**Kick-off: 12-port wall-mount patch panel**

Small offices and flats need a place where their fixed network cables end and patch cords begin, without a rack. Our distributors ask for a 12-port wall-mount patch panel that one installer can fit and wire alone.

**What it must do**
- Twelve unshielded RJ45 ports to IEC 60603-7, Category 5e at 100 MHz, with power over Ethernet; each contact is to carry 0.75 A at 60 °C.
- Take solid wire of 22 to 26 AWG, unstripped, with the 110 impact tool that installers carry. Any position may be rewired later with any of these gauges. The tool strikes with about 150 N.
- Accept cables from either end, from the sides or out of the wall behind.
- Let one person wire it at the wall, and reach the wires again later, with no tool to open it and the wall screws left in. No more than 30 N of finger force at any one point.
- Show the wiring colours at the work, and give each port a place to write on.
- Withstand a 30 N push on a plug and a 75 N pull on a latched cord.
- Press on each plug contact with at least 0.98 N over the standard's range of plugs, for 750 matings.

**Limits**
- Within 280 mm long, 95 mm wide and 55 mm off the wall, everything included.
- 400 g at most; it often hangs on plasterboard.
- Fixed with the installer's own 4 to 4.5 mm screws.
- Dry rooms, -10 to 60 °C. Plastics to UL 94 V-0.

**Business**
- 30,000 panels a year, at a factory cost of EUR 12 or less.
- We are a connector maker. Our toolroom builds moulds with two slides at most, and the line has no labour to set small parts one at a time.

## Design

**Twelve cables will not fit in one row**

The 110 tool fixes the wire pitch at 3.81 mm, so one port's eight wires need a block about 30.4 mm long. Twelve in a row come to 365 mm, and I have 280. The blocks therefore go in two rows, with two ports sharing each 30.6 mm of length. That sets the port pitch at 15.3 mm, which suits a 15.1 mm wide jack.

I could put the blocks on the front beside the jacks, but the fixed cables would then lie among the cords and over the port labels. I put jacks on one face of a circuit board and blocks on the other. Twelve separate jack modules would need twelve small boards. Two identical six-port boards need one board design, one bezel mould and one cover mould, each used twice, which serves the cost aim.

**Reaching the back of a panel that hangs on a wall**

The blocks now face the wall. A hinge would need a prop to take 150 N blows. Instead I make a stand-off bracket that stays on the wall and a panel that clips into it either way round. The installer clips it in back to front, punches the wires, turns it over and snaps it home.

The bracket has two side walls, each with two 67 mm windows, open ends and an open base, so cables enter from the ends or out of the wall. At the sides 7.4 mm stay free between a window's sill and the blocks, so a 5 mm cable passes in its sheath; in a bracket 5 mm lower the gap would be only 2.4 mm, and the sheath would have to end at the window. The three uprights left in each wall carry the plate at 43.5 mm. Between the covers and the bracket's base, 17 mm stay free for cables. Two feet at opposite corners have open 5 mm slots for the wall screws.

A folded steel bracket of 1.2 mm with the same openings weighs about 175 g (18,600 mm² × 1.2 × 7.85 g/cm³), some 100 g more than a moulded one, and takes the product past 400 g. So it is ABS V0, injection moulded.

Four hooked arms, moulded with the bracket, hold the panel. Each is about 33 mm long, 2.6 mm thick at its root and 12 mm wide, and overlaps the plate by 2 mm. Bending it that far strains the root by 1.5 × 2.6 × 2 / 33.4² = 0.7% and takes about 7 N. A slide from each end of the mould forms the gaps under the hooks, which uses up my two slides. The hooks leave 0.4 mm over the bare plate for its coat and, when it is reversed, for the 0.2 mm port labels.

In the reversed position the bezels lie between four ribs inside the bracket, with 0.2 mm a side. Without the ribs, a pull down the wall would push the lower hooks aside and could draw the plate from under the upper ones.

**Stiffness from a thin plate**

A 75 N pull near the middle acts on a plate held by hooks 201 mm apart. In 1.5 mm steel, with 39 mm of width left beside the jack openings, the plate alone bows 75 × 201³ / (48 × 2.31 million) = 5.5 mm, at about 257 MPa. That is too much for soft DC01. An equally stiff ABS plate would be 6.8 mm thick.

I keep the 1.5 mm steel, blanked, pierced and powder coated, and clamp a 13 mm deep ABS frame behind it. The frame nearly triples the stiffness: the bow falls to about 1.9 mm and the steel's stress to about 90 MPa. It also passes the punch tool's blows from boards to plate, and its channels clear the soldered tails of the wire contacts.

A push on a plug drives the board away from the frame. The bare 1.6 mm board, held by screws 98.6 mm apart, would sag about 2.3 mm under 30 N. A ribbed ABS cover, 7.5 mm deep, lies between the block rows under the same screws and cuts this to about 0.5 mm. It carries the wiring chart where the installer looks while punching, and a T-shaped anchor for a cable tie.

Each bezel has four bosses, 14.5 mm long, that pass through plate and frame and stand on the board. Bare plate and frame together are also 14.5 mm, so the plate's coat, 0.12 mm in all, is the nip that clamps the stack. Tapping screws of 2.9 × 13, eight in all, are the only bought hardware. They enter from behind and do not show.

**The two contacts**

At 360,000 jacks a year I tool the jacks ourselves. Springs and wire forks come from one gauge of phosphor bronze, 0.4 mm. Gold goes only on the springs' wiping zone and tin on the tails; gold all over would work against the cost aim. Both contacts come off the die on a carrier strip at the pitch of their seats and are pressed in by the row, springs four at a time and forks eight, so nobody handles a single one.

Each jack is a keyed contact carrier with a housing snapped over it, both in PBT-GF30 V0, which stands the solder wave. The springs slope at 20 degrees, and a bar in the housing preloads them by 3 to 3.5 degrees. On a nominal plug I estimate 1.1 to 1.3 N. The housing's shoulders lie 0.2 mm behind the plate, so most of a cord's pull goes into steel and not into solder joints.

The wire fork has a 0.32 mm slot, narrower than 26 AWG copper at 0.40 mm and just wide enough to pierce in 0.4 mm strip. I estimate a grip of 11 N on 26 AWG and 24 N on 24 AWG. The blocks are white PC V0, for toughness under the tool.

**Putting it together**

Two presses, which take carriers, housings and blocks from feeders, put springs into carriers, housings over them, and forks into blocks. A placing head sets the jacks on the board from feeders, and they are wave-soldered on a pallet that masks the blocks' holes; the head then sets the blocks on the other face and a nozzle solders their two straight rows. Bezels go on the plate from the front; frame, boards and covers come from behind, and an automatic screwdriver closes the stack. Then come the wiring charts and the port labels, six at a time from a transfer film. The panel snaps into its bracket.

**Check against the brief**

- Size: met in the working position, 254 × 82 × 53 mm over plate, feet and hooks; with the panel reversed for wiring, the blocks stand 73 mm off the wall. Mass: met, 358 g.
- Twelve RJ45 ports: met in number and plug opening. Category 5e: to be tested; the boards' copper, with its crosstalk compensation, is still to be laid out.
- 0.75 A, and power over Ethernet with it: to be tested for heating at 60 °C, once the boards' copper is sized for that current. The spring's narrowest section, 0.45 × 0.4 mm, carries 4.2 A/mm².
- Wire range: missed in part. All gauges are gripped, but 22 AWG leaves a set in the fork, and that slot takes no thinner wire afterwards. Spread 0.32 mm by 22 AWG against 0.19 by 24, phosphor bronze arms would have to be √(0.32 / 0.19) = 1.3 times as long, and would grip 26 with only 11 / 1.3³ = 5 N. The fork needs beryllium copper as well as longer arms, and tests of its recovery from 22, its grip on 26 and its cut through the insulation of unstripped wire.
- Cable entry: met from the ends, the wall and the sides, where a 5 mm sheath has 7.4 mm to pass. Fork arms 1.3 times as long would make the blocks about 1.7 mm longer (0.3 × 5.6) and still leave it 5.7 mm. Access without tools, and wall screws of 4 to 4.5 mm: met. Finger force: met, about 7 N a hook.
- Write-on labels: met for place, 14.7 × 6.5 mm at each port; how they take ink is to be tested on the V-0 film named below. Wiring colours: to be tested with a printed chart; the film has its place, but its print is still to be drawn.
- 150 N blow: to be tested.
- 30 N push: to be tested, with about 0.5 mm of sag expected.
- 75 N pull: to be tested. On an end port it puts 36 N on each near hook (75 × 193 / 201 / 2), inside the arm's middle line, which tends to tip the hook open. Friction on the flat shoulder has to help. The hooks reach 2 mm over the plate, because the pull alone tips them about 0.7 mm (36 × 1.4 × 33.4² / (2 × 40,500)), and heat and a yielding root add to that. A reach of 1.4 mm would be half used up by the pull, and the panel might drop.
- 0.98 N contact force: missed on low plugs, where I expect about 0.8 N, or 0.6 N with every size at its limit. The spring's knee already reaches an estimated 720 MPa against a yield of 700, so more preload is not available. The springs need beryllium copper, which yields later, and more preload, still to be worked out; it costs more.
- 750 matings: not shown. A knee at 720 MPa is already past its yield, so the test has to be run on the beryllium copper springs, with their gold.
- Temperature: to be tested. Dry rooms: met; nothing is sealed. V-0: the moulding grades carry it, but only from a certain thickness up; their ratings have to be checked against the thinnest walls, such as the 0.37 mm ribs between a jack's springs and the 0.56 mm between the blocks' pockets. It is missed by the labels' PET film, which has no such rating. The labels need a V-0 film that takes ink and is no thicker than 0.2 mm with its glue, which leaves 0.08 mm of play under the hooks (0.4 − 0.12 − 0.2).
- EUR 12: not costed; parts, labour and the dearer beryllium copper have to be added up before release. The repeated module, single strip gauge and striped gold serve it.
- Two slides at most: met; only the bracket needs them. No single small parts: met for contacts, by the row, port labels, by the six, and jacks, blocks and screws, by machine. By hand these would be 32 parts a panel, set one by one. At 5 s a part the placing head needs 30,000 × 24 × 5 / 3600 = 1,000 hours a year for jacks and blocks, and the automatic screwdriver a third of that, so one of each is enough. Carriers, housings and blocks, 36 a panel, reach the two presses from feeders as well. The price of all these machines, with the feeders, is still to be found.

The changes to forks, springs and label film are not in the model below yet. Forks, springs, the boards' copper, the V-0 ratings of the thin walls and the costing hold up its release, film and feeders only the first batch.

design.py (build123d, millimetres) builds the pieces and their assembly, and ends with product, the parts list, where each made piece names the folder of its shop programs. Its other words: bodies: what moves as one, the first standing still; joins: how the copies of a body hold; joints: a tree, each at 0 in the pose drawn; after: joints that move first; holds_by: the pair that keeps a setting, or hand, or load; flexible: thin and springy; stops: copies that meet at the end of a range; order: each copy with the way it comes from, and how far; show: about six seconds of the product at work; stands: false if it is held, hung or bolted down; mounted: what a wall, door or bench holds; comes_out: pulls right out; limbs: a latch, tab or flap that bends as part of its piece; carries: the load of its use; yearly: how many are made in a year; spec: the ratings, loads, sizes and flows of such a product; tools: tool points with their payload.

FILE: design.py
from math import cos, radians, sin, tan

from build123d import *


DRAFT, FINE_DRAFT = 0.75, 0.5

BRACKET_L, BRACKET_W, BRACKET_H = 253, 46, 43.5
FLOOR, WALL, FLOOR_DRAFT, WALL_R = 4, 3.3, 1.5, 0.8
WINDOW_X, WINDOW_L, SILL = 52.5, 67, 8.5
CABLE_W = 26  # openings in the base
END_HOLE_X, END_HOLE_L = 108, 22
TIE_SLOT_Y, TIE_SLOT_L, TIE_SLOT_W = 10.5, 20, 7
FOOT_W, FOOT_REACH, FOOT_R = 18, 41, 2
SCREW_SLOT, FORK_SCREW_Y = 5, 28.5  # for wall screws of 4 to 4.5
L_SCREW_X, L_SCREW_Y = 116, 32  # the second foot is an L, open toward the end
ARM_X, ARM_W, ARM_IN, ARM_OUT, ARM_ROOT, ARM_R = 100.5, 12, 26.1, 28.9, 12, 1
ROOT_CORE_Y, ROOT_CORE_L, ROOT_CORE_W, ROOT_CORE_H = 24.3, 7.6, 3.8, 9
HOOK_NOSE, HOOK_LAND, HOOK_TIP, HOOK_TOP, HOOK_PLAY = 23.9, 0.8, 1.5, 53, 0.4  # the play takes the plate's coat and, reversed, its labels
HOOK_OPEN = 5  # degrees
RIB_X, RIB_T, RIB_PLAY = 104.5, 2.6, 0.2  # side stops for the bezels of a reversed panel, end stops for the frame

# Faceplate, bezels and labels
PLATE_L, PLATE_W, PLATE_T, PLATE_R = 254, 56, 1.5, 1
NOTCH_W, NOTCH_Y, NOTCH_R = 11.8, 25.9, 0.75
CUTOUT_L, CUTOUT_W, CUTOUT_R = 105.2, 16.9, 3
MODULE_X, PORTS, PORT_PITCH = 54.2, 6, 15.3
BEZEL_L, BEZEL_W, BEZEL_T, BEVEL_W, BEVEL_H = 107.6, 27, 2, 2.2, 1
BEZEL_OPEN_L, BEZEL_OPEN_W = 91.9, 16.3
BOSS_X, BOSS_Y, BOSS_D, PILOT_D = 49.3, 5.2, 5.8, 2.4  # the bosses stand on the board; the plate's coat gives the nip that clamps it
SCREW_D, SCREW_L, HEAD_D, HEAD_H = 2.9, 13, 5.5, 2.4
LABEL_L, LABEL_W, LABEL_T, LABEL_R = 14.7, 6.5, 0.2, 0.5
LABEL_X, LABEL_Y, LABEL_PITCH = 55.8, 17, 15.5
CHART_L, CHART_W = 88, 18  # wiring label

# Frame between plate and boards: it stiffens the plate, takes the punch tool's blows and limits the panel's play in the bracket
FRAME_L, FRAME_W, FRAME_OPEN_L, FRAME_OPEN_W = 217.6, 39.3, 104.8, 20.2  # the bezels' bosses locate it lengthwise
CHANNEL_Y, CHANNEL_L, CHANNEL_W, FRAME_DECK = 14.6, 202, 6, 1.6
END_W = 25.2  # the ends of frame and boards pass between the bracket's ribs

# Back cover: it carries the board under a plug's push, the wiring label and the cables
COVER_L, COVER_W, COVER_H, COVER_WALL, COVER_RIB = 106.6, 20.8, 7.5, 2, 1.6
COVER_RIB_Y, COVER_ROOM_L, WELL_X, COVER_FLANGE = 2.4, 88.6, 46.1, 2.5
TIE_NECK_L, TIE_NECK_W, TIE_HEAD_L, TIE_HEAD_W, TIE_T = 6, 12, 3, 18, 3  # anchor for a cable tie

# Jack: RJ45 (8P8C) face to IEC 60603-7; z = 0 is the board
PLUG_W, PLUG_H, LATCH_W, KEY_W, CATCH, PLUG_DEPTH, PIN_PITCH = 11.9, 6.8, 6.3, 4.06, 2.4, 8.6, 1.02
PLUG_Y, LATCH_Y, KEY_Y = 0.9, -4.3, -6.7
JACK_W, JACK_FACE_W, JACK_H, MOUTH_BEVEL = 15.1, 16.3, 16.5, 0.7
JACK_BODY_W, JACK_PLAY = 19.4, 0.2  # a pulled jack's shoulders bear behind the plate
ROOM_L, ROOM_W, UPPER_ROOM_W = 12.2, 16.8, 13.8
BAY_L, BAY_Y, GUIDE_T, LEDGE_T = 8.6, 7.15, 1.4, 2  # the springs' bay, the plug's guides and its stop
NOSE_Y, BAY_TOP = 0.4, 13.9
COMB_SLOT, COMB_H, TIP_COMB_H, COMB_MOUTH, COMB_LEAD = 0.65, 0.8, 0.9, 0.9, 0.4  # ribs part the springs at back, knee and tip
DECK_L, DECK_W, DECK_T, DECK_KEY = 12, 16.6, 2.5, 1.3  # carrier, keyed by two cut corners
BARB_L, BARB, BARB_Z, BARB_H, BARB_PLAY = 3.2, 0.45, 1.4, 1.1, 0.15
STRAP_H, STRAP_SLIT = 9.5, 1.1  # sprung straps that catch the carrier's barbs
PEG_X, PEG_Y, PEG_D, PEG_L = 5, -4, 1.5, 1.4

# Springs and forks, from one gauge of strip; each has a pointed tail, and a barbed heel that is pressed into a seat
STRIP_T, GRIP = 0.4, 0.03
TAIL, TAIL_TIP, TAIL_LEAD, STAND_OFF = 2.8, 0.35, 0.6, 0.5
HEEL_BITE, HEEL_NOTCH, HEEL_BARB_Z, HEEL_Z = 0.04, 0.08, 1.2, 1.8
SEAT_MOUTH, SEAT_LEAD, VENT_W = 1, 0.6, 1.8
SPRING_HEEL, SPRING_COLLAR_W, SPRING_COLLAR_H = 0.8, 1.4, 0.6
SPRING_W, WIPER_W, SPRING_R = 0.55, 0.45, 0.8  # the leg that wipes the plug's blade has the standard's width
SPRING_SLOPE, OUTER_PRELOAD, INNER_PRELOAD = 20, 3, 3.5  # degrees; on a plug's blade it lies at 14 to 20 and presses about 1.2 N
SPRING_TOP, TIP_Z = 13.5, 5.2
OUTER_ROW, INNER_ROW, JOG_Z = 6.6, 4.6, 3.9  # staggered tails
FORK_W, FORK_SEAT, FORK_TOP, FORK_TAIL_W, FORK_HEEL = 3, 3, 10.3, 0.8, 1.2
FORK_HIP_Z, FORK_WAIST, FORK_WAIST_Z, FORK_HEAD, FORK_SLOT_R = 5.4, 1.7, 8.4, 2.4, 0.15
FORK_SLOT, FORK_SLOT_Z, FORK_MOUTH, FORK_LEAD = 0.32, 4.7, 1.3, 1.1  # grips 26 AWG with 11 N and 24 with 24 N; 22 leaves a set

# Four-pair block for a 110 punch-down tool; z = 0 is the board
IDC_PITCH, BLOCK_L, BLOCK_W, BLOCK_H, BLOCK_Y = 3.81, 30.4, 6, 13, 15
PLINTH_W, PLINTH_H = 4.8, 4
WIRE_SLOT, WIRE_FLOOR, TOOTH_R = 0.8, 7.7, 1.3
TOOTH_W, TOOTH_BEVEL = 4.6, 0.8  # the ledge beside the teeth is the anvil of the tool's knife
POCKET_L, POCKET_W = 3.25, 1.2

# Circuit board
BOARD_W, BOARD_T = 39, 1.6
BOARD_L, BOARD_WIDE_L, BOARD_R = 107, 96.4, 1  # its shoulders stand back from the frame's, clear of the bracket's ribs
SPRING_HOLE, FORK_HOLE, PEG_HOLE, SCREW_HOLE = 0.9, 1.1, 1.7, 3.2

PLATE_TOP = BRACKET_H + PLATE_T
BOARD_TOP = PLATE_TOP + BEZEL_T - JACK_H
BOARD_Z = BOARD_TOP - BOARD_T
FRAME_H, BOSS_H = BRACKET_H - BOARD_TOP, PLATE_TOP - BOARD_TOP
END_X = RIB_X - RIB_T / 2 - RIB_PLAY / 2
SHOULDER = FRAME_H - JACK_PLAY
HOOK_Z, BEND_Z = PLATE_TOP + HOOK_PLAY, ARM_ROOT + ARM_R
CATCH_Z, STOP_Z = JACK_H - CATCH, JACK_H - PLUG_DEPTH
ROOM_H = STOP_Z - LEDGE_T
KNEE_R = SPRING_R + STRIP_T / 2
KNEE_Y, KNEE_Z = OUTER_ROW - KNEE_R, SPRING_TOP - KNEE_R
WIPER_Y, WIPER_Z = KNEE_Y - KNEE_R * cos(radians(SPRING_SLOPE)), KNEE_Z + KNEE_R * sin(radians(SPRING_SLOPE))
TIP_Y = WIPER_Y - (WIPER_Z - TIP_Z) * tan(radians(SPRING_SLOPE))


def row(count, pitch):
    return [(i - (count - 1) / 2) * pitch for i in range(count)]


def corners(x, y):
    return [(i * x, j * y) for i in (-1, 1) for j in (-1, 1)]


MODULES = [-MODULE_X, MODULE_X]
PORT_XS = row(PORTS, PORT_PITCH)
PINS = [(x, OUTER_ROW if i % 2 else INNER_ROW) for i, x in enumerate(row(8, PIN_PITCH))]  # pins 1 to 8
FORK_XS = row(8, IDC_PITCH)
BLOCKS = [(x, y) for x in row(PORTS // 2, 2 * PORT_PITCH) for y in (-BLOCK_Y, BLOCK_Y)]  # in the order of the ports
BOSSES = corners(BOSS_X, BOSS_Y)
PEGS = [(-PEG_X, PEG_Y), (PEG_X, PEG_Y)]
BLOCK_PEGS = row(2, 4 * IDC_PITCH)


def lean(height, angle=DRAFT):
    return height * tan(radians(angle))


def both_sides(half):
    return half + [(-x, z) for x, z in half[::-1]]


def hook_relief(length):
    """The gap under a hook, which widens toward the bracket's end."""
    with BuildPart() as relief:
        with BuildSketch(Plane.YZ.offset(ARM_X - ARM_W / 2 - 0.5)) as gap:
            with Locations((ARM_IN, ARM_ROOT)):
                Rectangle(ARM_IN - HOOK_NOSE + 0.3, HOOK_Z - ARM_ROOT, align=(Align.MAX, Align.MIN))
            fillet(gap.vertices().group_by(Axis.Y)[0].sort_by(Axis.X)[-1], ARM_R)
        extrude(amount=length, taper=-FINE_DRAFT)
    return relief.part


def hook_arm():
    wall_y, top_y = BRACKET_W / 2, ARM_OUT - lean(HOOK_TOP - FLOOR)
    with BuildPart() as arm:
        with BuildSketch(Plane.YZ.offset(ARM_X)) as side:
            Polygon((wall_y - 1, 0), (wall_y, 0), (ARM_OUT, FLOOR), (top_y, HOOK_TOP), (top_y - HOOK_TIP, HOOK_TOP),
                    (HOOK_NOSE, HOOK_Z + HOOK_LAND), (HOOK_NOSE, ARM_ROOT), (wall_y - 1, ARM_ROOT), align=None)
            fillet(side.vertices().group_by(Axis.Y)[-1], 0.6)
        extrude(amount=ARM_W, both=True)
        with BuildSketch(Plane.XZ) as front:
            foot, head = ARM_W / 2 - lean(FLOOR, FLOOR_DRAFT), ARM_W / 2 - lean(HOOK_TOP - FLOOR)
            half = [(foot, 0), (ARM_W / 2, FLOOR), (head, HOOK_TOP)]
            Polygon(*[(ARM_X + x, z) for x, z in half], *[(ARM_X - x, z) for x, z in half[::-1]], align=None)
            fillet(front.vertices().group_by(Axis.Y)[-1], 1)
        extrude(amount=-FOOT_REACH, mode=Mode.INTERSECT)
        add(hook_relief(ARM_W + 1), mode=Mode.SUBTRACT)
    return arm.part


def root_cores():
    with BuildPart() as cores:
        with BuildSketch():
            with Locations(corners(ARM_X, ROOT_CORE_Y)):
                RectangleRounded(ROOT_CORE_L, ROOT_CORE_W, 1)
        extrude(amount=ROOT_CORE_H, taper=FLOOR_DRAFT)
    return cores.part


def four_ways(part):
    pair = [part, part.mirror(Plane.XZ)]
    return pair + [p.mirror(Plane.YZ) for p in pair]


def make_bracket():
    foot_x = (BRACKET_L - FOOT_W) / 2
    with BuildPart() as bracket:
        # base frame with its two feet
        with BuildSketch(Plane.XY.offset(FLOOR)) as base:
            Rectangle(BRACKET_L, BRACKET_W)
            with Locations((-foot_x, -FOOT_REACH / 2), (foot_x, FOOT_REACH / 2)):
                Rectangle(FOOT_W, FOOT_REACH)
            with Locations((-foot_x, -FOOT_REACH)):
                SlotCenterToCenter(2 * (FOOT_REACH - FORK_SCREW_Y), SCREW_SLOT, rotation=90, mode=Mode.SUBTRACT)
            with Locations((BRACKET_L / 2, L_SCREW_Y)):
                SlotCenterToCenter(BRACKET_L - 2 * L_SCREW_X, SCREW_SLOT, mode=Mode.SUBTRACT)
            fillet([v for v in base.vertices() if abs(v.Y) > FOOT_REACH - 1 or v.X > BRACKET_L / 2 - 1 and v.Y > BRACKET_W / 2], FOOT_R)
        extrude(amount=-FLOOR, taper=FLOOR_DRAFT)
        with BuildSketch(Plane.XY.offset(FLOOR)):
            with GridLocations(2 * WINDOW_X, 0, 2, 1):
                RectangleRounded(WINDOW_L, CABLE_W, 3)
            with Locations((END_HOLE_X, 0)):
                RectangleRounded(END_HOLE_L, CABLE_W, 3)
            with GridLocations(0, 2 * TIE_SLOT_Y, 1, 2):
                RectangleRounded(TIE_SLOT_L, TIE_SLOT_W, 3)
        extrude(amount=-FLOOR, taper=-FLOOR_DRAFT, mode=Mode.SUBTRACT)
        # side walls, whose windows leave three uprights each
        with BuildSketch(Plane.XY.offset(FLOOR)):
            with GridLocations(0, BRACKET_W - WALL, 1, 2):
                Rectangle(BRACKET_L, WALL)
        extrude(amount=BRACKET_H - FLOOR, taper=DRAFT)
        roots = bracket.edges().filter_by(Axis.X).filter_by_position(Axis.Z, FLOOR, FLOOR)
        fillet([e for e in roots if abs(abs(e.center().Y) - (BRACKET_W / 2 - WALL)) < 0.01], WALL_R)
        with BuildSketch(Plane.XZ) as windows:
            with Locations((-WINDOW_X, SILL), (WINDOW_X, SILL)):
                Trapezoid(WINDOW_L, BRACKET_H, 90 + DRAFT, align=(Align.CENTER, Align.MIN))
            fillet(windows.vertices().group_by(Axis.Y)[0], 0.8)
        extrude(amount=BRACKET_W, both=True, mode=Mode.SUBTRACT)
        # a rib inside each end upright
        foot, back = BEZEL_W / 2 + RIB_PLAY - lean(BRACKET_H - FLOOR, FINE_DRAFT), (BRACKET_W - WALL) / 2
        with BuildSketch(Plane.XY.offset(FLOOR)):
            with Locations(corners(RIB_X, (foot + back) / 2)):
                Rectangle(RIB_T, back - foot)
        extrude(amount=BRACKET_H - FLOOR, taper=FINE_DRAFT)
        # four hooked arms, cored out under their roots
        add(four_ways(hook_arm()))
        add(root_cores(), mode=Mode.SUBTRACT)
    return bracket.part


def plate_outline():
    """Corners as (x, y, radius), with a notch at each hook."""
    x0, x1, edge = ARM_X - NOTCH_W / 2, ARM_X + NOTCH_W / 2, PLATE_W / 2
    quarter = [(PLATE_L / 2, edge, PLATE_R), (x1, edge, NOTCH_R), (x1, NOTCH_Y, NOTCH_R), (x0, NOTCH_Y, NOTCH_R), (x0, edge, NOTCH_R)]
    half = quarter + [(-x, y, r) for x, y, r in quarter[::-1]]
    return half + [(-x, -y, r) for x, y, r in half]


def make_faceplate():
    with BuildPart() as plate:
        with BuildSketch() as blank:
            Polygon(*[p[:2] for p in plate_outline()], align=None)
            fillet([v for v in blank.vertices() if abs(v.X) < PLATE_L / 2 - 1], NOTCH_R)
            fillet([v for v in blank.vertices() if abs(v.X) > PLATE_L / 2 - 1], PLATE_R)
            with Locations([(x, 0) for x in MODULES]):
                RectangleRounded(CUTOUT_L, CUTOUT_W, CUTOUT_R, mode=Mode.SUBTRACT)
        extrude(amount=PLATE_T)
    return plate.part


def make_bezel():
    with BuildPart() as bezel:
        with BuildSketch():
            Rectangle(BEZEL_L, BEZEL_W)
        extrude(amount=BEZEL_T - BEVEL_H, taper=2)
        with BuildSketch(Plane.XY.offset(BEZEL_T)) as crown:
            Rectangle(BEZEL_L - 2 * BEVEL_W, BEZEL_W - 2 * BEVEL_W)
        loft([bezel.faces().sort_by(Axis.Z)[-1], crown.sketch.face()])
        with BuildSketch():
            Rectangle(BEZEL_OPEN_L, BEZEL_OPEN_W)
        extrude(amount=BEZEL_T, taper=FINE_DRAFT, mode=Mode.SUBTRACT)
        # bosses reach through the plate to the board
        with BuildSketch():
            with Locations(BOSSES):
                Circle(BOSS_D / 2)
        extrude(amount=-BOSS_H, taper=FINE_DRAFT)
        with BuildSketch(Plane.XY.offset(-BOSS_H)):
            with Locations(BOSSES):
                Circle(PILOT_D / 2)
        extrude(amount=BOSS_H, taper=FINE_DRAFT, mode=Mode.SUBTRACT)
    return bezel.part


def frame_channels():
    with BuildPart() as channels:
        with BuildSketch():
            with GridLocations(0, 2 * CHANNEL_Y, 1, 2):
                RectangleRounded(CHANNEL_L, CHANNEL_W, 1)
        extrude(amount=FRAME_H - FRAME_DECK, taper=FINE_DRAFT)
    return channels.part


def make_frame():
    with BuildPart() as frame:
        for length, width in ((2 * END_X, FRAME_W), (FRAME_L, END_W)):
            with BuildSketch():
                RectangleRounded(length, width, 2)
            extrude(amount=FRAME_H, taper=FINE_DRAFT)
        with BuildSketch(Plane.XY.offset(FRAME_H)):
            with Locations([(x, 0) for x in MODULES]):
                RectangleRounded(FRAME_OPEN_L, FRAME_OPEN_W, 1)
        extrude(amount=-FRAME_H, taper=FINE_DRAFT, mode=Mode.SUBTRACT)
        # the channels cover the forks' tails
        add(frame_channels(), mode=Mode.SUBTRACT)
    return frame.part


def cover_channels():
    inner, outer = COVER_RIB_Y + COVER_RIB / 2, COVER_W / 2 - COVER_WALL
    with BuildPart() as channels:
        with BuildSketch():
            RectangleRounded(COVER_ROOM_L, 2 * COVER_RIB_Y - COVER_RIB, 0.8)
            with GridLocations(0, inner + outer, 1, 2):
                RectangleRounded(COVER_ROOM_L, outer - inner, 0.8)
        extrude(amount=COVER_H - COVER_WALL, taper=FINE_DRAFT)
    return channels.part


def tie_anchor():
    """A T beyond the cover's -x end, at the cover's full height."""
    root = -COVER_L / 2 - COVER_WALL
    with BuildPart() as anchor:
        with BuildSketch():
            with Locations((root - TIE_NECK_L / 2, 0)):
                Rectangle(TIE_NECK_L + 1, TIE_NECK_W)
            with Locations((root - TIE_NECK_L - TIE_HEAD_L / 2, 0)):
                RectangleRounded(TIE_HEAD_L, TIE_HEAD_W, 1)
        extrude(amount=COVER_H, taper=FINE_DRAFT)
    return anchor.part


def make_back_cover():
    root, under = -COVER_L / 2 - COVER_WALL, COVER_H - TIE_T
    with BuildPart() as cover:
        # the anchor lies level with the cables, on a gusset
        add(tie_anchor())
        with BuildSketch(Plane.XZ):
            Polygon((root, 0), (root - 1, under), (-COVER_L, under), (-COVER_L, 0), align=None)
        extrude(amount=TIE_HEAD_W, both=True, mode=Mode.SUBTRACT)
        with BuildSketch():
            with Locations((-COVER_WALL / 2, 0)):
                RectangleRounded(COVER_L + COVER_WALL, COVER_W, 1)
        extrude(amount=COVER_H, taper=FINE_DRAFT)
        add(cover_channels(), mode=Mode.SUBTRACT)
        # wells for the screws' heads; a wall closes the one at the anchor
        with BuildSketch(Plane.XY.offset(COVER_H)):
            for x0, x1 in ((-COVER_L / 2, -WELL_X), (WELL_X, COVER_L)):
                with Locations(((x0 + x1) / 2, 0)):
                    RectangleRounded(x1 - x0, COVER_W - 2 * COVER_WALL, 1)
        extrude(amount=COVER_FLANGE - COVER_H, taper=FINE_DRAFT, mode=Mode.SUBTRACT)
        with Locations(BOSSES):
            Hole(SCREW_HOLE / 2)
    return cover.part


def keyed(length, width):
    """Corners of the carrier, and of its room in the housing."""
    return both_sides([(length / 2 - DECK_KEY, -width / 2), (length / 2, DECK_KEY - width / 2), (length / 2, width / 2)])


def comb_slots(y0, y1, z0, z1):
    """A slot for each spring, which flares toward the board."""
    side = [(COMB_MOUTH / 2, z0), (COMB_SLOT / 2 + lean(z1 - z0 - COMB_LEAD, FINE_DRAFT), z0 + COMB_LEAD), (COMB_SLOT / 2, z1)]
    with BuildPart() as slots:
        with BuildSketch(Plane.XZ.offset(-y0)):
            with Locations([(x, 0) for x, _ in PINS]):
                Polygon(*both_sides(side), align=None)
        extrude(amount=y0 - y1)
    return slots.part

def jack_core():
    """The hollow that opens toward the board."""
    bar = Plane((0, TIP_Y, TIP_Z), z_dir=(0, 1, -tan(radians(SPRING_SLOPE)))).offset(-STRIP_T / 2)
    bay_front, bay_back, bay_roof = WIPER_Y - 1, BAY_Y - COMB_H, BAY_TOP - COMB_H
    with BuildPart() as core:
        # the comb in the plug's stop: its slots end on a sloping bar, which preloads the springs as the housing goes on
        with Locations((0, NOSE_Y, ROOM_H)):
            Box(BAY_L, bay_back - NOSE_Y, LEDGE_T, align=(Align.CENTER, Align.MIN, Align.MIN))
        split(bisect_by=bar.offset(TIP_COMB_H))
        add(comb_slots(NOSE_Y, bay_back, ROOM_H, STOP_Z))
        split(bisect_by=bar)
        # the carrier's room; its corners stop the carrier
        with BuildSketch():
            Polygon(*keyed(ROOM_L, ROOM_W), align=None)
        extrude(amount=DECK_T, taper=FINE_DRAFT)
        with BuildSketch():
            Rectangle(ROOM_L, UPPER_ROOM_W)
        extrude(amount=ROOM_H, taper=FINE_DRAFT)
        # the way for the plug's nose, the room behind the catches, and the springs' bay
        for length, y0, y1, top in ((LATCH_W, KEY_Y, NOSE_Y, CATCH_Z), (PLUG_W, KEY_Y, PLUG_Y - PLUG_H / 2 - GUIDE_T, CATCH_Z),
                                    (BAY_L, bay_front, bay_back, bay_roof)):
            grow = 2 * lean(top - ROOM_H, FINE_DRAFT)
            with BuildSketch(Plane.XY.offset(ROOM_H)):
                with Locations((0, (y0 + y1) / 2)):
                    Rectangle(length + grow, y1 - y0 + grow)
            extrude(amount=top - ROOM_H, taper=FINE_DRAFT)
        # the comb that runs up the bay's back and over its roof
        add([comb_slots(bay_back, BAY_Y, STRAP_H, BAY_TOP), comb_slots(bay_front, bay_back, bay_roof, BAY_TOP)])
        # a pocket behind each strap and a slit on either side of it
        for length, places in ((BAY_L, [(0, y) for y in row(2, ROOM_W - 3)]), (STRAP_SLIT, corners((BAY_L - STRAP_SLIT) / 2, ROOM_W / 2))):
            with BuildSketch():
                with Locations(places):
                    Rectangle(length, 3)
            extrude(amount=STRAP_H, taper=FINE_DRAFT)
    return core.part


def plug_room():
    """The room for the plug's body, at its standard size half way down to the stop."""
    grow = lean(PLUG_DEPTH, FINE_DRAFT)
    with BuildPart() as room:
        with BuildSketch(Plane.XY.offset(JACK_H)):
            with Locations((0, PLUG_Y)):
                Rectangle(PLUG_W + grow, PLUG_H + grow)
        extrude(amount=-PLUG_DEPTH, taper=FINE_DRAFT)
    return room.part

def make_jack_housing():
    with BuildPart() as housing:
        # shoulders, with a channel down to the ledge for each barb
        with BuildSketch():
            Rectangle(JACK_W, JACK_BODY_W)
        extrude(amount=SHOULDER, taper=FINE_DRAFT)
        with BuildSketch(Plane.XZ):
            with Locations((0, BARB_Z - BARB_PLAY)):
                Trapezoid(BARB_L + 2 * BARB_PLAY, SHOULDER, 90 + FINE_DRAFT, align=(Align.CENTER, Align.MIN))
        extrude(amount=JACK_BODY_W, both=True, mode=Mode.SUBTRACT)
        with BuildSketch():
            Rectangle(JACK_W, JACK_FACE_W)
        extrude(amount=JACK_H, taper=FINE_DRAFT)
        # from the front: the plug's room, bevelled above the springs, and the stepped keyway
        add(plug_room(), mode=Mode.SUBTRACT)
        chamfer(housing.faces().sort_by(Axis.Z)[-1].inner_wires()[0].edges().sort_by(Axis.Y)[-1], MOUTH_BEVEL)
        with BuildSketch(Plane.XY.offset(JACK_H)):
            with Locations((0, PLUG_Y)):
                for length, y0 in ((LATCH_W, LATCH_Y), (KEY_W, KEY_Y)):
                    Rectangle(length, PLUG_Y - y0, align=(Align.CENTER, Align.MAX))
        extrude(amount=-CATCH, mode=Mode.SUBTRACT)
        add(jack_core(), mode=Mode.SUBTRACT)
    return housing.part


def heel_seats(places, width, top):
    """Tight slots for the contacts' heels, each with a funnel."""
    half = (STRIP_T - GRIP) / 2
    with BuildPart() as seats:
        with BuildSketch(*[Plane((x, y, 0), x_dir=(0, 1, 0), z_dir=(1, 0, 0)) for x, y in places]):
            Polygon(*both_sides([(half, STAND_OFF), (half, top - SEAT_LEAD), (SEAT_MOUTH / 2, top)]), align=None)
        extrude(amount=width / 2, both=True)
    return seats.part


def vents(places, width):
    """Recesses that keep the plastic off the solder joints."""
    with BuildPart() as recesses:
        with BuildSketch():
            with Locations(places):
                Rectangle(VENT_W, width)
        extrude(amount=STAND_OFF)
    return recesses.part


def carrier_vent():
    return vents([(x, OUTER_ROW) for x, _ in PINS], 2 * (OUTER_ROW - INNER_ROW) + VENT_W)


def heel(tail, width, top):
    """Corners (x, z) of a contact's +x edge, from the point of its tail to the top of its seat."""
    return [(TAIL_TIP / 2, -TAIL), (tail / 2, TAIL_LEAD - TAIL), (tail / 2, STAND_OFF), (width / 2 + HEEL_BITE, HEEL_BARB_Z),
            (width / 2 - HEEL_NOTCH, HEEL_BARB_Z), (width / 2, HEEL_Z), (width / 2, top)]


def make_contact_carrier():
    with BuildPart() as carrier:
        with BuildSketch():
            Polygon(*keyed(DECK_L, DECK_W), align=None)
        extrude(amount=DECK_T, taper=FINE_DRAFT)
        # a barb on each edge snaps into the housing
        with BuildSketch(Plane.YZ):
            Polygon(*both_sides([(DECK_W / 2 + BARB, BARB_Z), (DECK_W / 2 - 0.1, BARB_Z + BARB_H)]), align=None)
        extrude(amount=BARB_L / 2, both=True)
        with BuildSketch():
            with Locations(PEGS):
                Circle(PEG_D / 2)
        extrude(amount=-PEG_L, taper=FINE_DRAFT)
        add([carrier_vent(), heel_seats(PINS, SPRING_HEEL, DECK_T)], mode=Mode.SUBTRACT)
    return carrier.part


def spring_path(tail_y):
    """Corners (y, z) of a spring's middle line, from the carrier to the tip; the last but one is rounded to the knee."""
    jog = [(tail_y, JOG_Z), (OUTER_ROW, JOG_Z + OUTER_ROW - tail_y)] if tail_y != OUTER_ROW else []
    return [(tail_y, DECK_T), *jog, (OUTER_ROW, KNEE_Z + KNEE_R / tan(radians(SPRING_SLOPE / 2))), (TIP_Y, TIP_Z)]


def spring_foot():
    """Corners (x, z) of a spring's +x edge up to the collar, by which it is pressed in."""
    top = DECK_T + SPRING_COLLAR_H
    return [*heel(SPRING_W, SPRING_HEEL, DECK_T), (SPRING_COLLAR_W / 2, DECK_T), (SPRING_COLLAR_W / 2, top), (SPRING_W / 2, top)]


def jack_spring(tail_y):
    with BuildPart() as spring:
        with BuildLine(Plane.YZ):
            FilletPolyline(*spring_path(tail_y), radius=KNEE_R)
        with BuildSketch(Plane.XY.offset(DECK_T)):
            with Locations((0, tail_y)):
                Rectangle(SPRING_W, STRIP_T)
        sweep()
        # the wiping leg is narrower
        with BuildSketch(Plane((0, WIPER_Y, WIPER_Z), x_dir=(1, 0, 0), z_dir=(0, TIP_Y - WIPER_Y, TIP_Z - WIPER_Z))):
            with GridLocations(WIPER_W + 1, 0, 2, 1):
                Rectangle(1, 2 * STRIP_T)
        extrude(amount=SPRING_TOP, mode=Mode.SUBTRACT)
        with BuildSketch(Plane.XZ.offset(-tail_y)):
            Polygon(*both_sides(spring_foot()), align=None)
        extrude(amount=STRIP_T / 2, both=True)
    return spring.part


def make_outer_spring():
    return jack_spring(OUTER_ROW)


def make_inner_spring():
    return jack_spring(INNER_ROW)


def fork_pockets():
    """A pocket for each fork; the outer two are open at the block's ends."""
    with BuildPart() as pockets:
        with BuildSketch(Plane.XY.offset(BLOCK_H)):
            with Locations([(x, 0) for x in FORK_XS + row(2, BLOCK_L - POCKET_L / 2)]):
                Rectangle(POCKET_L, POCKET_W)
        extrude(amount=FORK_SEAT - BLOCK_H, taper=FINE_DRAFT)
    return pockets.part


def make_idc_block():
    places = [(x, 0) for x in FORK_XS]
    with BuildPart() as block:
        for width, top in ((TOOTH_W, BLOCK_H), (BLOCK_W, WIRE_FLOOR), (PLINTH_W, 0)):
            with BuildSketch(Plane.XY.offset(PLINTH_H)):
                Rectangle(BLOCK_L, width)
            extrude(amount=top - PLINTH_H, taper=FINE_DRAFT)
        chamfer(block.edges().filter_by(Axis.X).group_by(Axis.Z)[-1], TOOTH_BEVEL)
        # wire slots between round-headed teeth
        with BuildSketch(Plane.XZ) as slots:
            with Locations([(x, WIRE_FLOOR) for x in FORK_XS]):
                Trapezoid(WIRE_SLOT, BLOCK_H - WIRE_FLOOR, 90 + FINE_DRAFT, align=(Align.CENTER, Align.MIN))
            with Locations((0, BLOCK_H)):
                Rectangle(2 * BLOCK_L, 2, align=(Align.CENTER, Align.MIN))
            fillet([v for v in slots.vertices() if abs(v.Y - BLOCK_H) < 0.01 and abs(v.X) < BLOCK_L / 2], TOOTH_R)
        extrude(amount=BLOCK_W, both=True, mode=Mode.SUBTRACT)
        add([fork_pockets(), heel_seats(places, FORK_HEEL, FORK_SEAT), vents(places, BLOCK_W)], mode=Mode.SUBTRACT)
        with BuildSketch():
            with Locations([(x, 0) for x in BLOCK_PEGS]):
                Circle(PEG_D / 2)
        extrude(amount=-PEG_L, taper=FINE_DRAFT)
    return block.part


def fork_edge():
    """Corners (x, z) of a fork's +x edge. Its arms taper to share the bending; it is pressed in by their flat tips."""
    arm = [(FORK_W / 2, FORK_SEAT), (FORK_W / 2, FORK_HIP_Z), (FORK_WAIST / 2, FORK_WAIST_Z), (FORK_HEAD / 2, FORK_TOP)]
    return heel(FORK_TAIL_W, FORK_HEEL, FORK_SEAT) + arm


def fork_slot():
    """Corners (x, z) of the slot, whose V-shaped mouth cuts the insulation."""
    return both_sides([(FORK_SLOT / 2, FORK_SLOT_Z), (FORK_SLOT / 2, FORK_TOP - FORK_LEAD), (FORK_MOUTH / 2, FORK_TOP), (FORK_MOUTH / 2, FORK_TOP + 0.5)])


def make_idc_fork():
    with BuildPart() as fork:
        with BuildSketch(Plane.XZ) as blank:
            Polygon(*both_sides(fork_edge()), align=None)
            Polygon(*fork_slot(), align=None, mode=Mode.SUBTRACT)
            fillet([v for v in blank.vertices() if abs(v.Y - FORK_SLOT_Z) < 0.01 and abs(v.X) < FORK_SLOT], FORK_SLOT_R)
        extrude(amount=STRIP_T / 2, both=True)
    return fork.part


def board_outline():
    with BuildSketch() as outline:
        Rectangle(BOARD_WIDE_L, BOARD_W)
        Rectangle(BOARD_L, END_W)
        fillet(outline.vertices(), BOARD_R)
    return outline.sketch


def make_board():
    with BuildPart() as board:
        with BuildSketch():
            add(board_outline())
            for d, places in ((SPRING_HOLE, [(port + x, y) for port in PORT_XS for x, y in PINS]),
                              (PEG_HOLE, [(port + x, y) for port in PORT_XS for x, y in PEGS]),
                              (PEG_HOLE, [(block + x, y) for block, y in BLOCKS for x in BLOCK_PEGS]),
                              (FORK_HOLE, [(block + x, y) for block, y in BLOCKS for x in FORK_XS]),
                              (SCREW_HOLE, BOSSES)):
                with Locations(places):
                    Circle(d / 2, mode=Mode.SUBTRACT)
        extrude(amount=BOARD_T)
    return board.part


def label(length, width):
    with BuildPart() as film:
        with BuildSketch():
            RectangleRounded(length, width, LABEL_R)
        extrude(amount=LABEL_T)
    return film.part


def make_port_label():
    return label(LABEL_L, LABEL_W)


def make_wiring_label():
    return label(CHART_L, CHART_W)


def make_screw():
    with BuildPart() as screw:
        with BuildSketch(Plane.XZ) as half:
            Polygon((0, -SCREW_L), (0.3, -SCREW_L), (SCREW_D / 2, 0.8 * SCREW_D - SCREW_L), (SCREW_D / 2, 0),
                    (HEAD_D / 2, 0), (HEAD_D / 2, HEAD_H), (0, HEAD_H), align=None)
            fillet(half.vertices().group_by(Axis.Y)[-1].sort_by(Axis.X)[-1], 1)
        revolve(axis=Axis.Z)
        with BuildSketch(Plane.XY.offset(HEAD_H)):
            Rectangle(3, 0.7)
            Rectangle(0.7, 3)
        extrude(amount=-1.4, mode=Mode.SUBTRACT)
    return screw.part


UNDER = (180, 0, 0)
jacks = [Location((m + x, 0, BOARD_TOP)) for m in MODULES for x in PORT_XS]
blocks = [Location((m + x, y, BOARD_Z), UNDER) for m in MODULES for x, y in BLOCKS]

if __name__ == "__main__":
    bezel, housing, carrier, board = make_bezel(), make_jack_housing(), make_contact_carrier(), make_board()
    inner, outer, block, fork = make_inner_spring(), make_outer_spring(), make_idc_block(), make_idc_fork()
    cover, port_label, wiring_label, screw = make_back_cover(), make_port_label(), make_wiring_label(), make_screw()
    assembly = Compound(children=[
        Location((0, 0, 0)) * make_bracket(),  # Bracket-1
        Location((0, 0, BRACKET_H)) * make_faceplate(),  # Faceplate-1
        *[Location((m, 0, PLATE_TOP)) * bezel for m in MODULES],  # Bezel
        Location((0, 0, BOARD_TOP)) * make_frame(),  # Frame-1
        *[Location((m, 0, BOARD_Z)) * board for m in MODULES],  # Board
        *[jack * housing for jack in jacks],  # Jack housing
        *[jack * carrier for jack in jacks],  # Contact carrier
        *[jack * Location((x, 0, 0)) * inner for jack in jacks for x, _ in PINS[0::2]],  # Inner contact spring
        *[jack * Location((x, 0, 0)) * outer for jack in jacks for x, _ in PINS[1::2]],  # Outer contact spring
        *[place * block for place in blocks],  # IDC block
        *[place * Location((x, 0, 0)) * fork for place in blocks for x in FORK_XS],  # IDC fork
        *[Location((m + x, LABEL_Y, PLATE_TOP)) * port_label for m in (-LABEL_X, LABEL_X) for x in row(PORTS, LABEL_PITCH)],  # Port label
        *[Location((m, 0, BOARD_Z), turn) * cover for m, turn in zip(MODULES, (UNDER, (0, 180, 0)))],  # Back cover
        *[Location((m, 0, BOARD_Z - COVER_H), UNDER) * wiring_label for m in MODULES],  # Wiring label
        *[Location((m + x, y, BOARD_Z - COVER_FLANGE), UNDER) * screw for m in MODULES for x, y in BOSSES],  # Screw
    ])


def copies(name, each, group=0):
    return [f"{name}-{group * each + i + 1}" for i in range(each)]


def springs(port):
    return copies("Inner contact spring", 4, port) + copies("Outer contact spring", 4, port)


def put(names, way, travel=25):
    return {"put": names, "from": [0, 0, way], "travel": travel}


joins, panel_steps = [], [{"put": ["Faceplate-1"]}, put(copies("Bezel", 2), 1), put(["Frame-1"], -1)]
for m in range(len(MODULES)):
    pcb, back, chart = f"Board-{m + 1}", f"Back cover-{m + 1}", f"Wiring label-{m + 1}"
    jack_steps, block_steps = [], []
    for p in range(m * PORTS, (m + 1) * PORTS):
        shell, deck, body, forks = f"Jack housing-{p + 1}", f"Contact carrier-{p + 1}", f"IDC block-{p + 1}", copies("IDC fork", 8, p)
        joins += [[shell, deck, "snap"], [f"Port label-{p + 1}", "Faceplate-1", "glue"]]
        joins += [[c, deck, "press"] for c in springs(p)] + [[c, body, "press"] for c in forks]
        joins += [[c, pcb, "solder"] for c in springs(p) + forks]
        jack_steps += [{"group": f"jack {p + 1}", "steps": [{"put": [deck]}, put(springs(p), 1), put([shell], 1)]}, put([f"@jack {p + 1}"], 1)]
        block_steps += [{"group": f"block {p + 1}", "steps": [{"put": [body]}, put(forks, -1)]}, put([f"@block {p + 1}"], -1)]
    # the jacks go over the wave, on a pallet that masks the blocks' holes; then a nozzle solders the two straight rows of forks
    steps = [{"put": [pcb]}, *jack_steps, *block_steps]
    joins.append([chart, back, "glue"])
    panel_steps += [{"group": f"module {m + 1}", "steps": steps}, put([f"@module {m + 1}"], -1),
                    put([back], -1), put(copies("Screw", len(BOSSES), m), -1), put([chart], -1)]
panel_steps.append(put(copies("Port label", len(jacks)), 1))  # six at a time, from their transfer film

COUNTS = {"Faceplate": 1, "Bezel": 2, "Frame": 1, "Board": 2, "Jack housing": 12, "Contact carrier": 12, "Inner contact spring": 48,
          "Outer contact spring": 48, "IDC block": 12, "IDC fork": 96, "Back cover": 2, "Port label": 12, "Wiring label": 2, "Screw": 8}
hooks = [{"name": f"hook {n}", "of": "Bracket-1", "at": [i * ARM_X, j * (ARM_IN + ARM_OUT) / 2, BEND_Z], "axis": [-j, 0, 0], "range": [0, HOOK_OPEN],
          "box": [[i * ARM_X - ARM_W / 2, min(j * (HOOK_NOSE - 0.5), j * ARM_OUT), BEND_Z],
                  [i * ARM_X + ARM_W / 2, max(j * (HOOK_NOSE - 0.5), j * ARM_OUT), HOOK_TOP + 1]]} for n, (i, j) in enumerate(corners(1, 1), 1)]
spread = {hook["name"]: HOOK_OPEN for hook in hooks}

product = {
    "name": "12-port Cat 5e wall-mount patch panel",
    "yearly": 30000,
    "pieces": {
        "Bracket": {"folder": "bracket", "material": "ABS V0", "finish": "#e8e7e3 plastic"},
        "Faceplate": {"folder": "faceplate", "material": "steel DC01", "finish": "black paint"},
        "Bezel": {"folder": "bezel", "material": "ABS V0", "finish": "#1e1e1e plastic"},
        "Frame": {"folder": "frame", "material": "ABS V0", "finish": "#1e1e1e plastic"},
        "Back cover": {"folder": "back_cover", "material": "ABS V0", "finish": "#e8e7e3 plastic"},
        "Board": {"folder": "board", "material": "FR4", "finish": "#1c5c30 plastic"},
        "Jack housing": {"folder": "jack_housing", "material": "PBT-GF30 V0", "finish": "#262626 plastic"},
        "Contact carrier": {"folder": "contact_carrier", "material": "PBT-GF30 V0", "finish": "black plastic"},
        # springs and forks are fine-grained C5210 in spring temper (yields at 700 MPa, bends at 2 t along the grain)
        "Inner contact spring": {"folder": "inner_spring", "material": "phosphor bronze", "finish": "gold", "flexible": True},
        "Outer contact spring": {"folder": "outer_spring", "material": "phosphor bronze", "finish": "gold", "flexible": True},
        "IDC block": {"folder": "idc_block", "material": "PC V0", "finish": "#eeece4 plastic"},
        "IDC fork": {"folder": "idc_fork", "material": "phosphor bronze", "finish": "tin"},
        "Port label": {"folder": "port_label", "material": "PET", "finish": "#d4d6e2 plastic"},
        "Wiring label": {"folder": "wiring_label", "material": "PET", "finish": "white plastic"},
        "Screw": {"bought": f"TAPPING {SCREW_D}x{SCREW_L}"},
    },
    "bodies": {"bracket": ["Bracket-1"], "panel": [c for name, count in COUNTS.items() for c in copies(name, count)]},
    "joins": joins,
    "limbs": hooks,
    # the panel also clips in back to front, for punching down; only its working position is given
    "joints": [{"name": "lift", "type": "slide", "on": "bracket", "moves": "panel", "at": [0, 0, BRACKET_H], "axis": [0, 0, 1],
                "range": [0, 45], "comes_out": True, "after": spread, "holds_by": "hand"}],  # on the way; at home the four hooks hold it
    "stops": [{"joint": "lift", "at": 0, "between": ["Faceplate-1", "Bracket-1"]}],
    "order": [{"put": ["Bracket-1"]}, {"group": "panel", "steps": panel_steps}, put(["@panel"], 1, 45)],
    "show": [{"move": spread, "seconds": 1}, {"move": {"lift": 45}, "seconds": 2},
             {"move": {"lift": 0}, "seconds": 2}, {"move": dict.fromkeys(spread, 0), "seconds": 0.6}],
    "stands": False,
    "mounted": ["Bracket-1"],
    "carries": [{"on": ["Jack housing-3"], "newtons": 30}],  # a plug pushed home
    "spec": {"size": [PLATE_L, 2 * FOOT_REACH, HOOK_TOP], "grams": 358, "watts": 0,
             "mates": [["Jack housing-1", "RJ45 jack"]],
             "swap": {"pull": [0, 0, 1], "grip": "Faceplate-1", "release": "hook 1", "tools": False},  # all four hooks, a pair at a time
             "amps": {"Inner contact spring-1": 0.75, "Outer contact spring-1": 0.75, "IDC fork-1": 0.75},  # IEC 60603-7, at 60 C
             "loads": [{"on": "Jack housing-6", "newtons": 75, "way": [0, 0, 1]}]},  # a latched cord is pulled
}
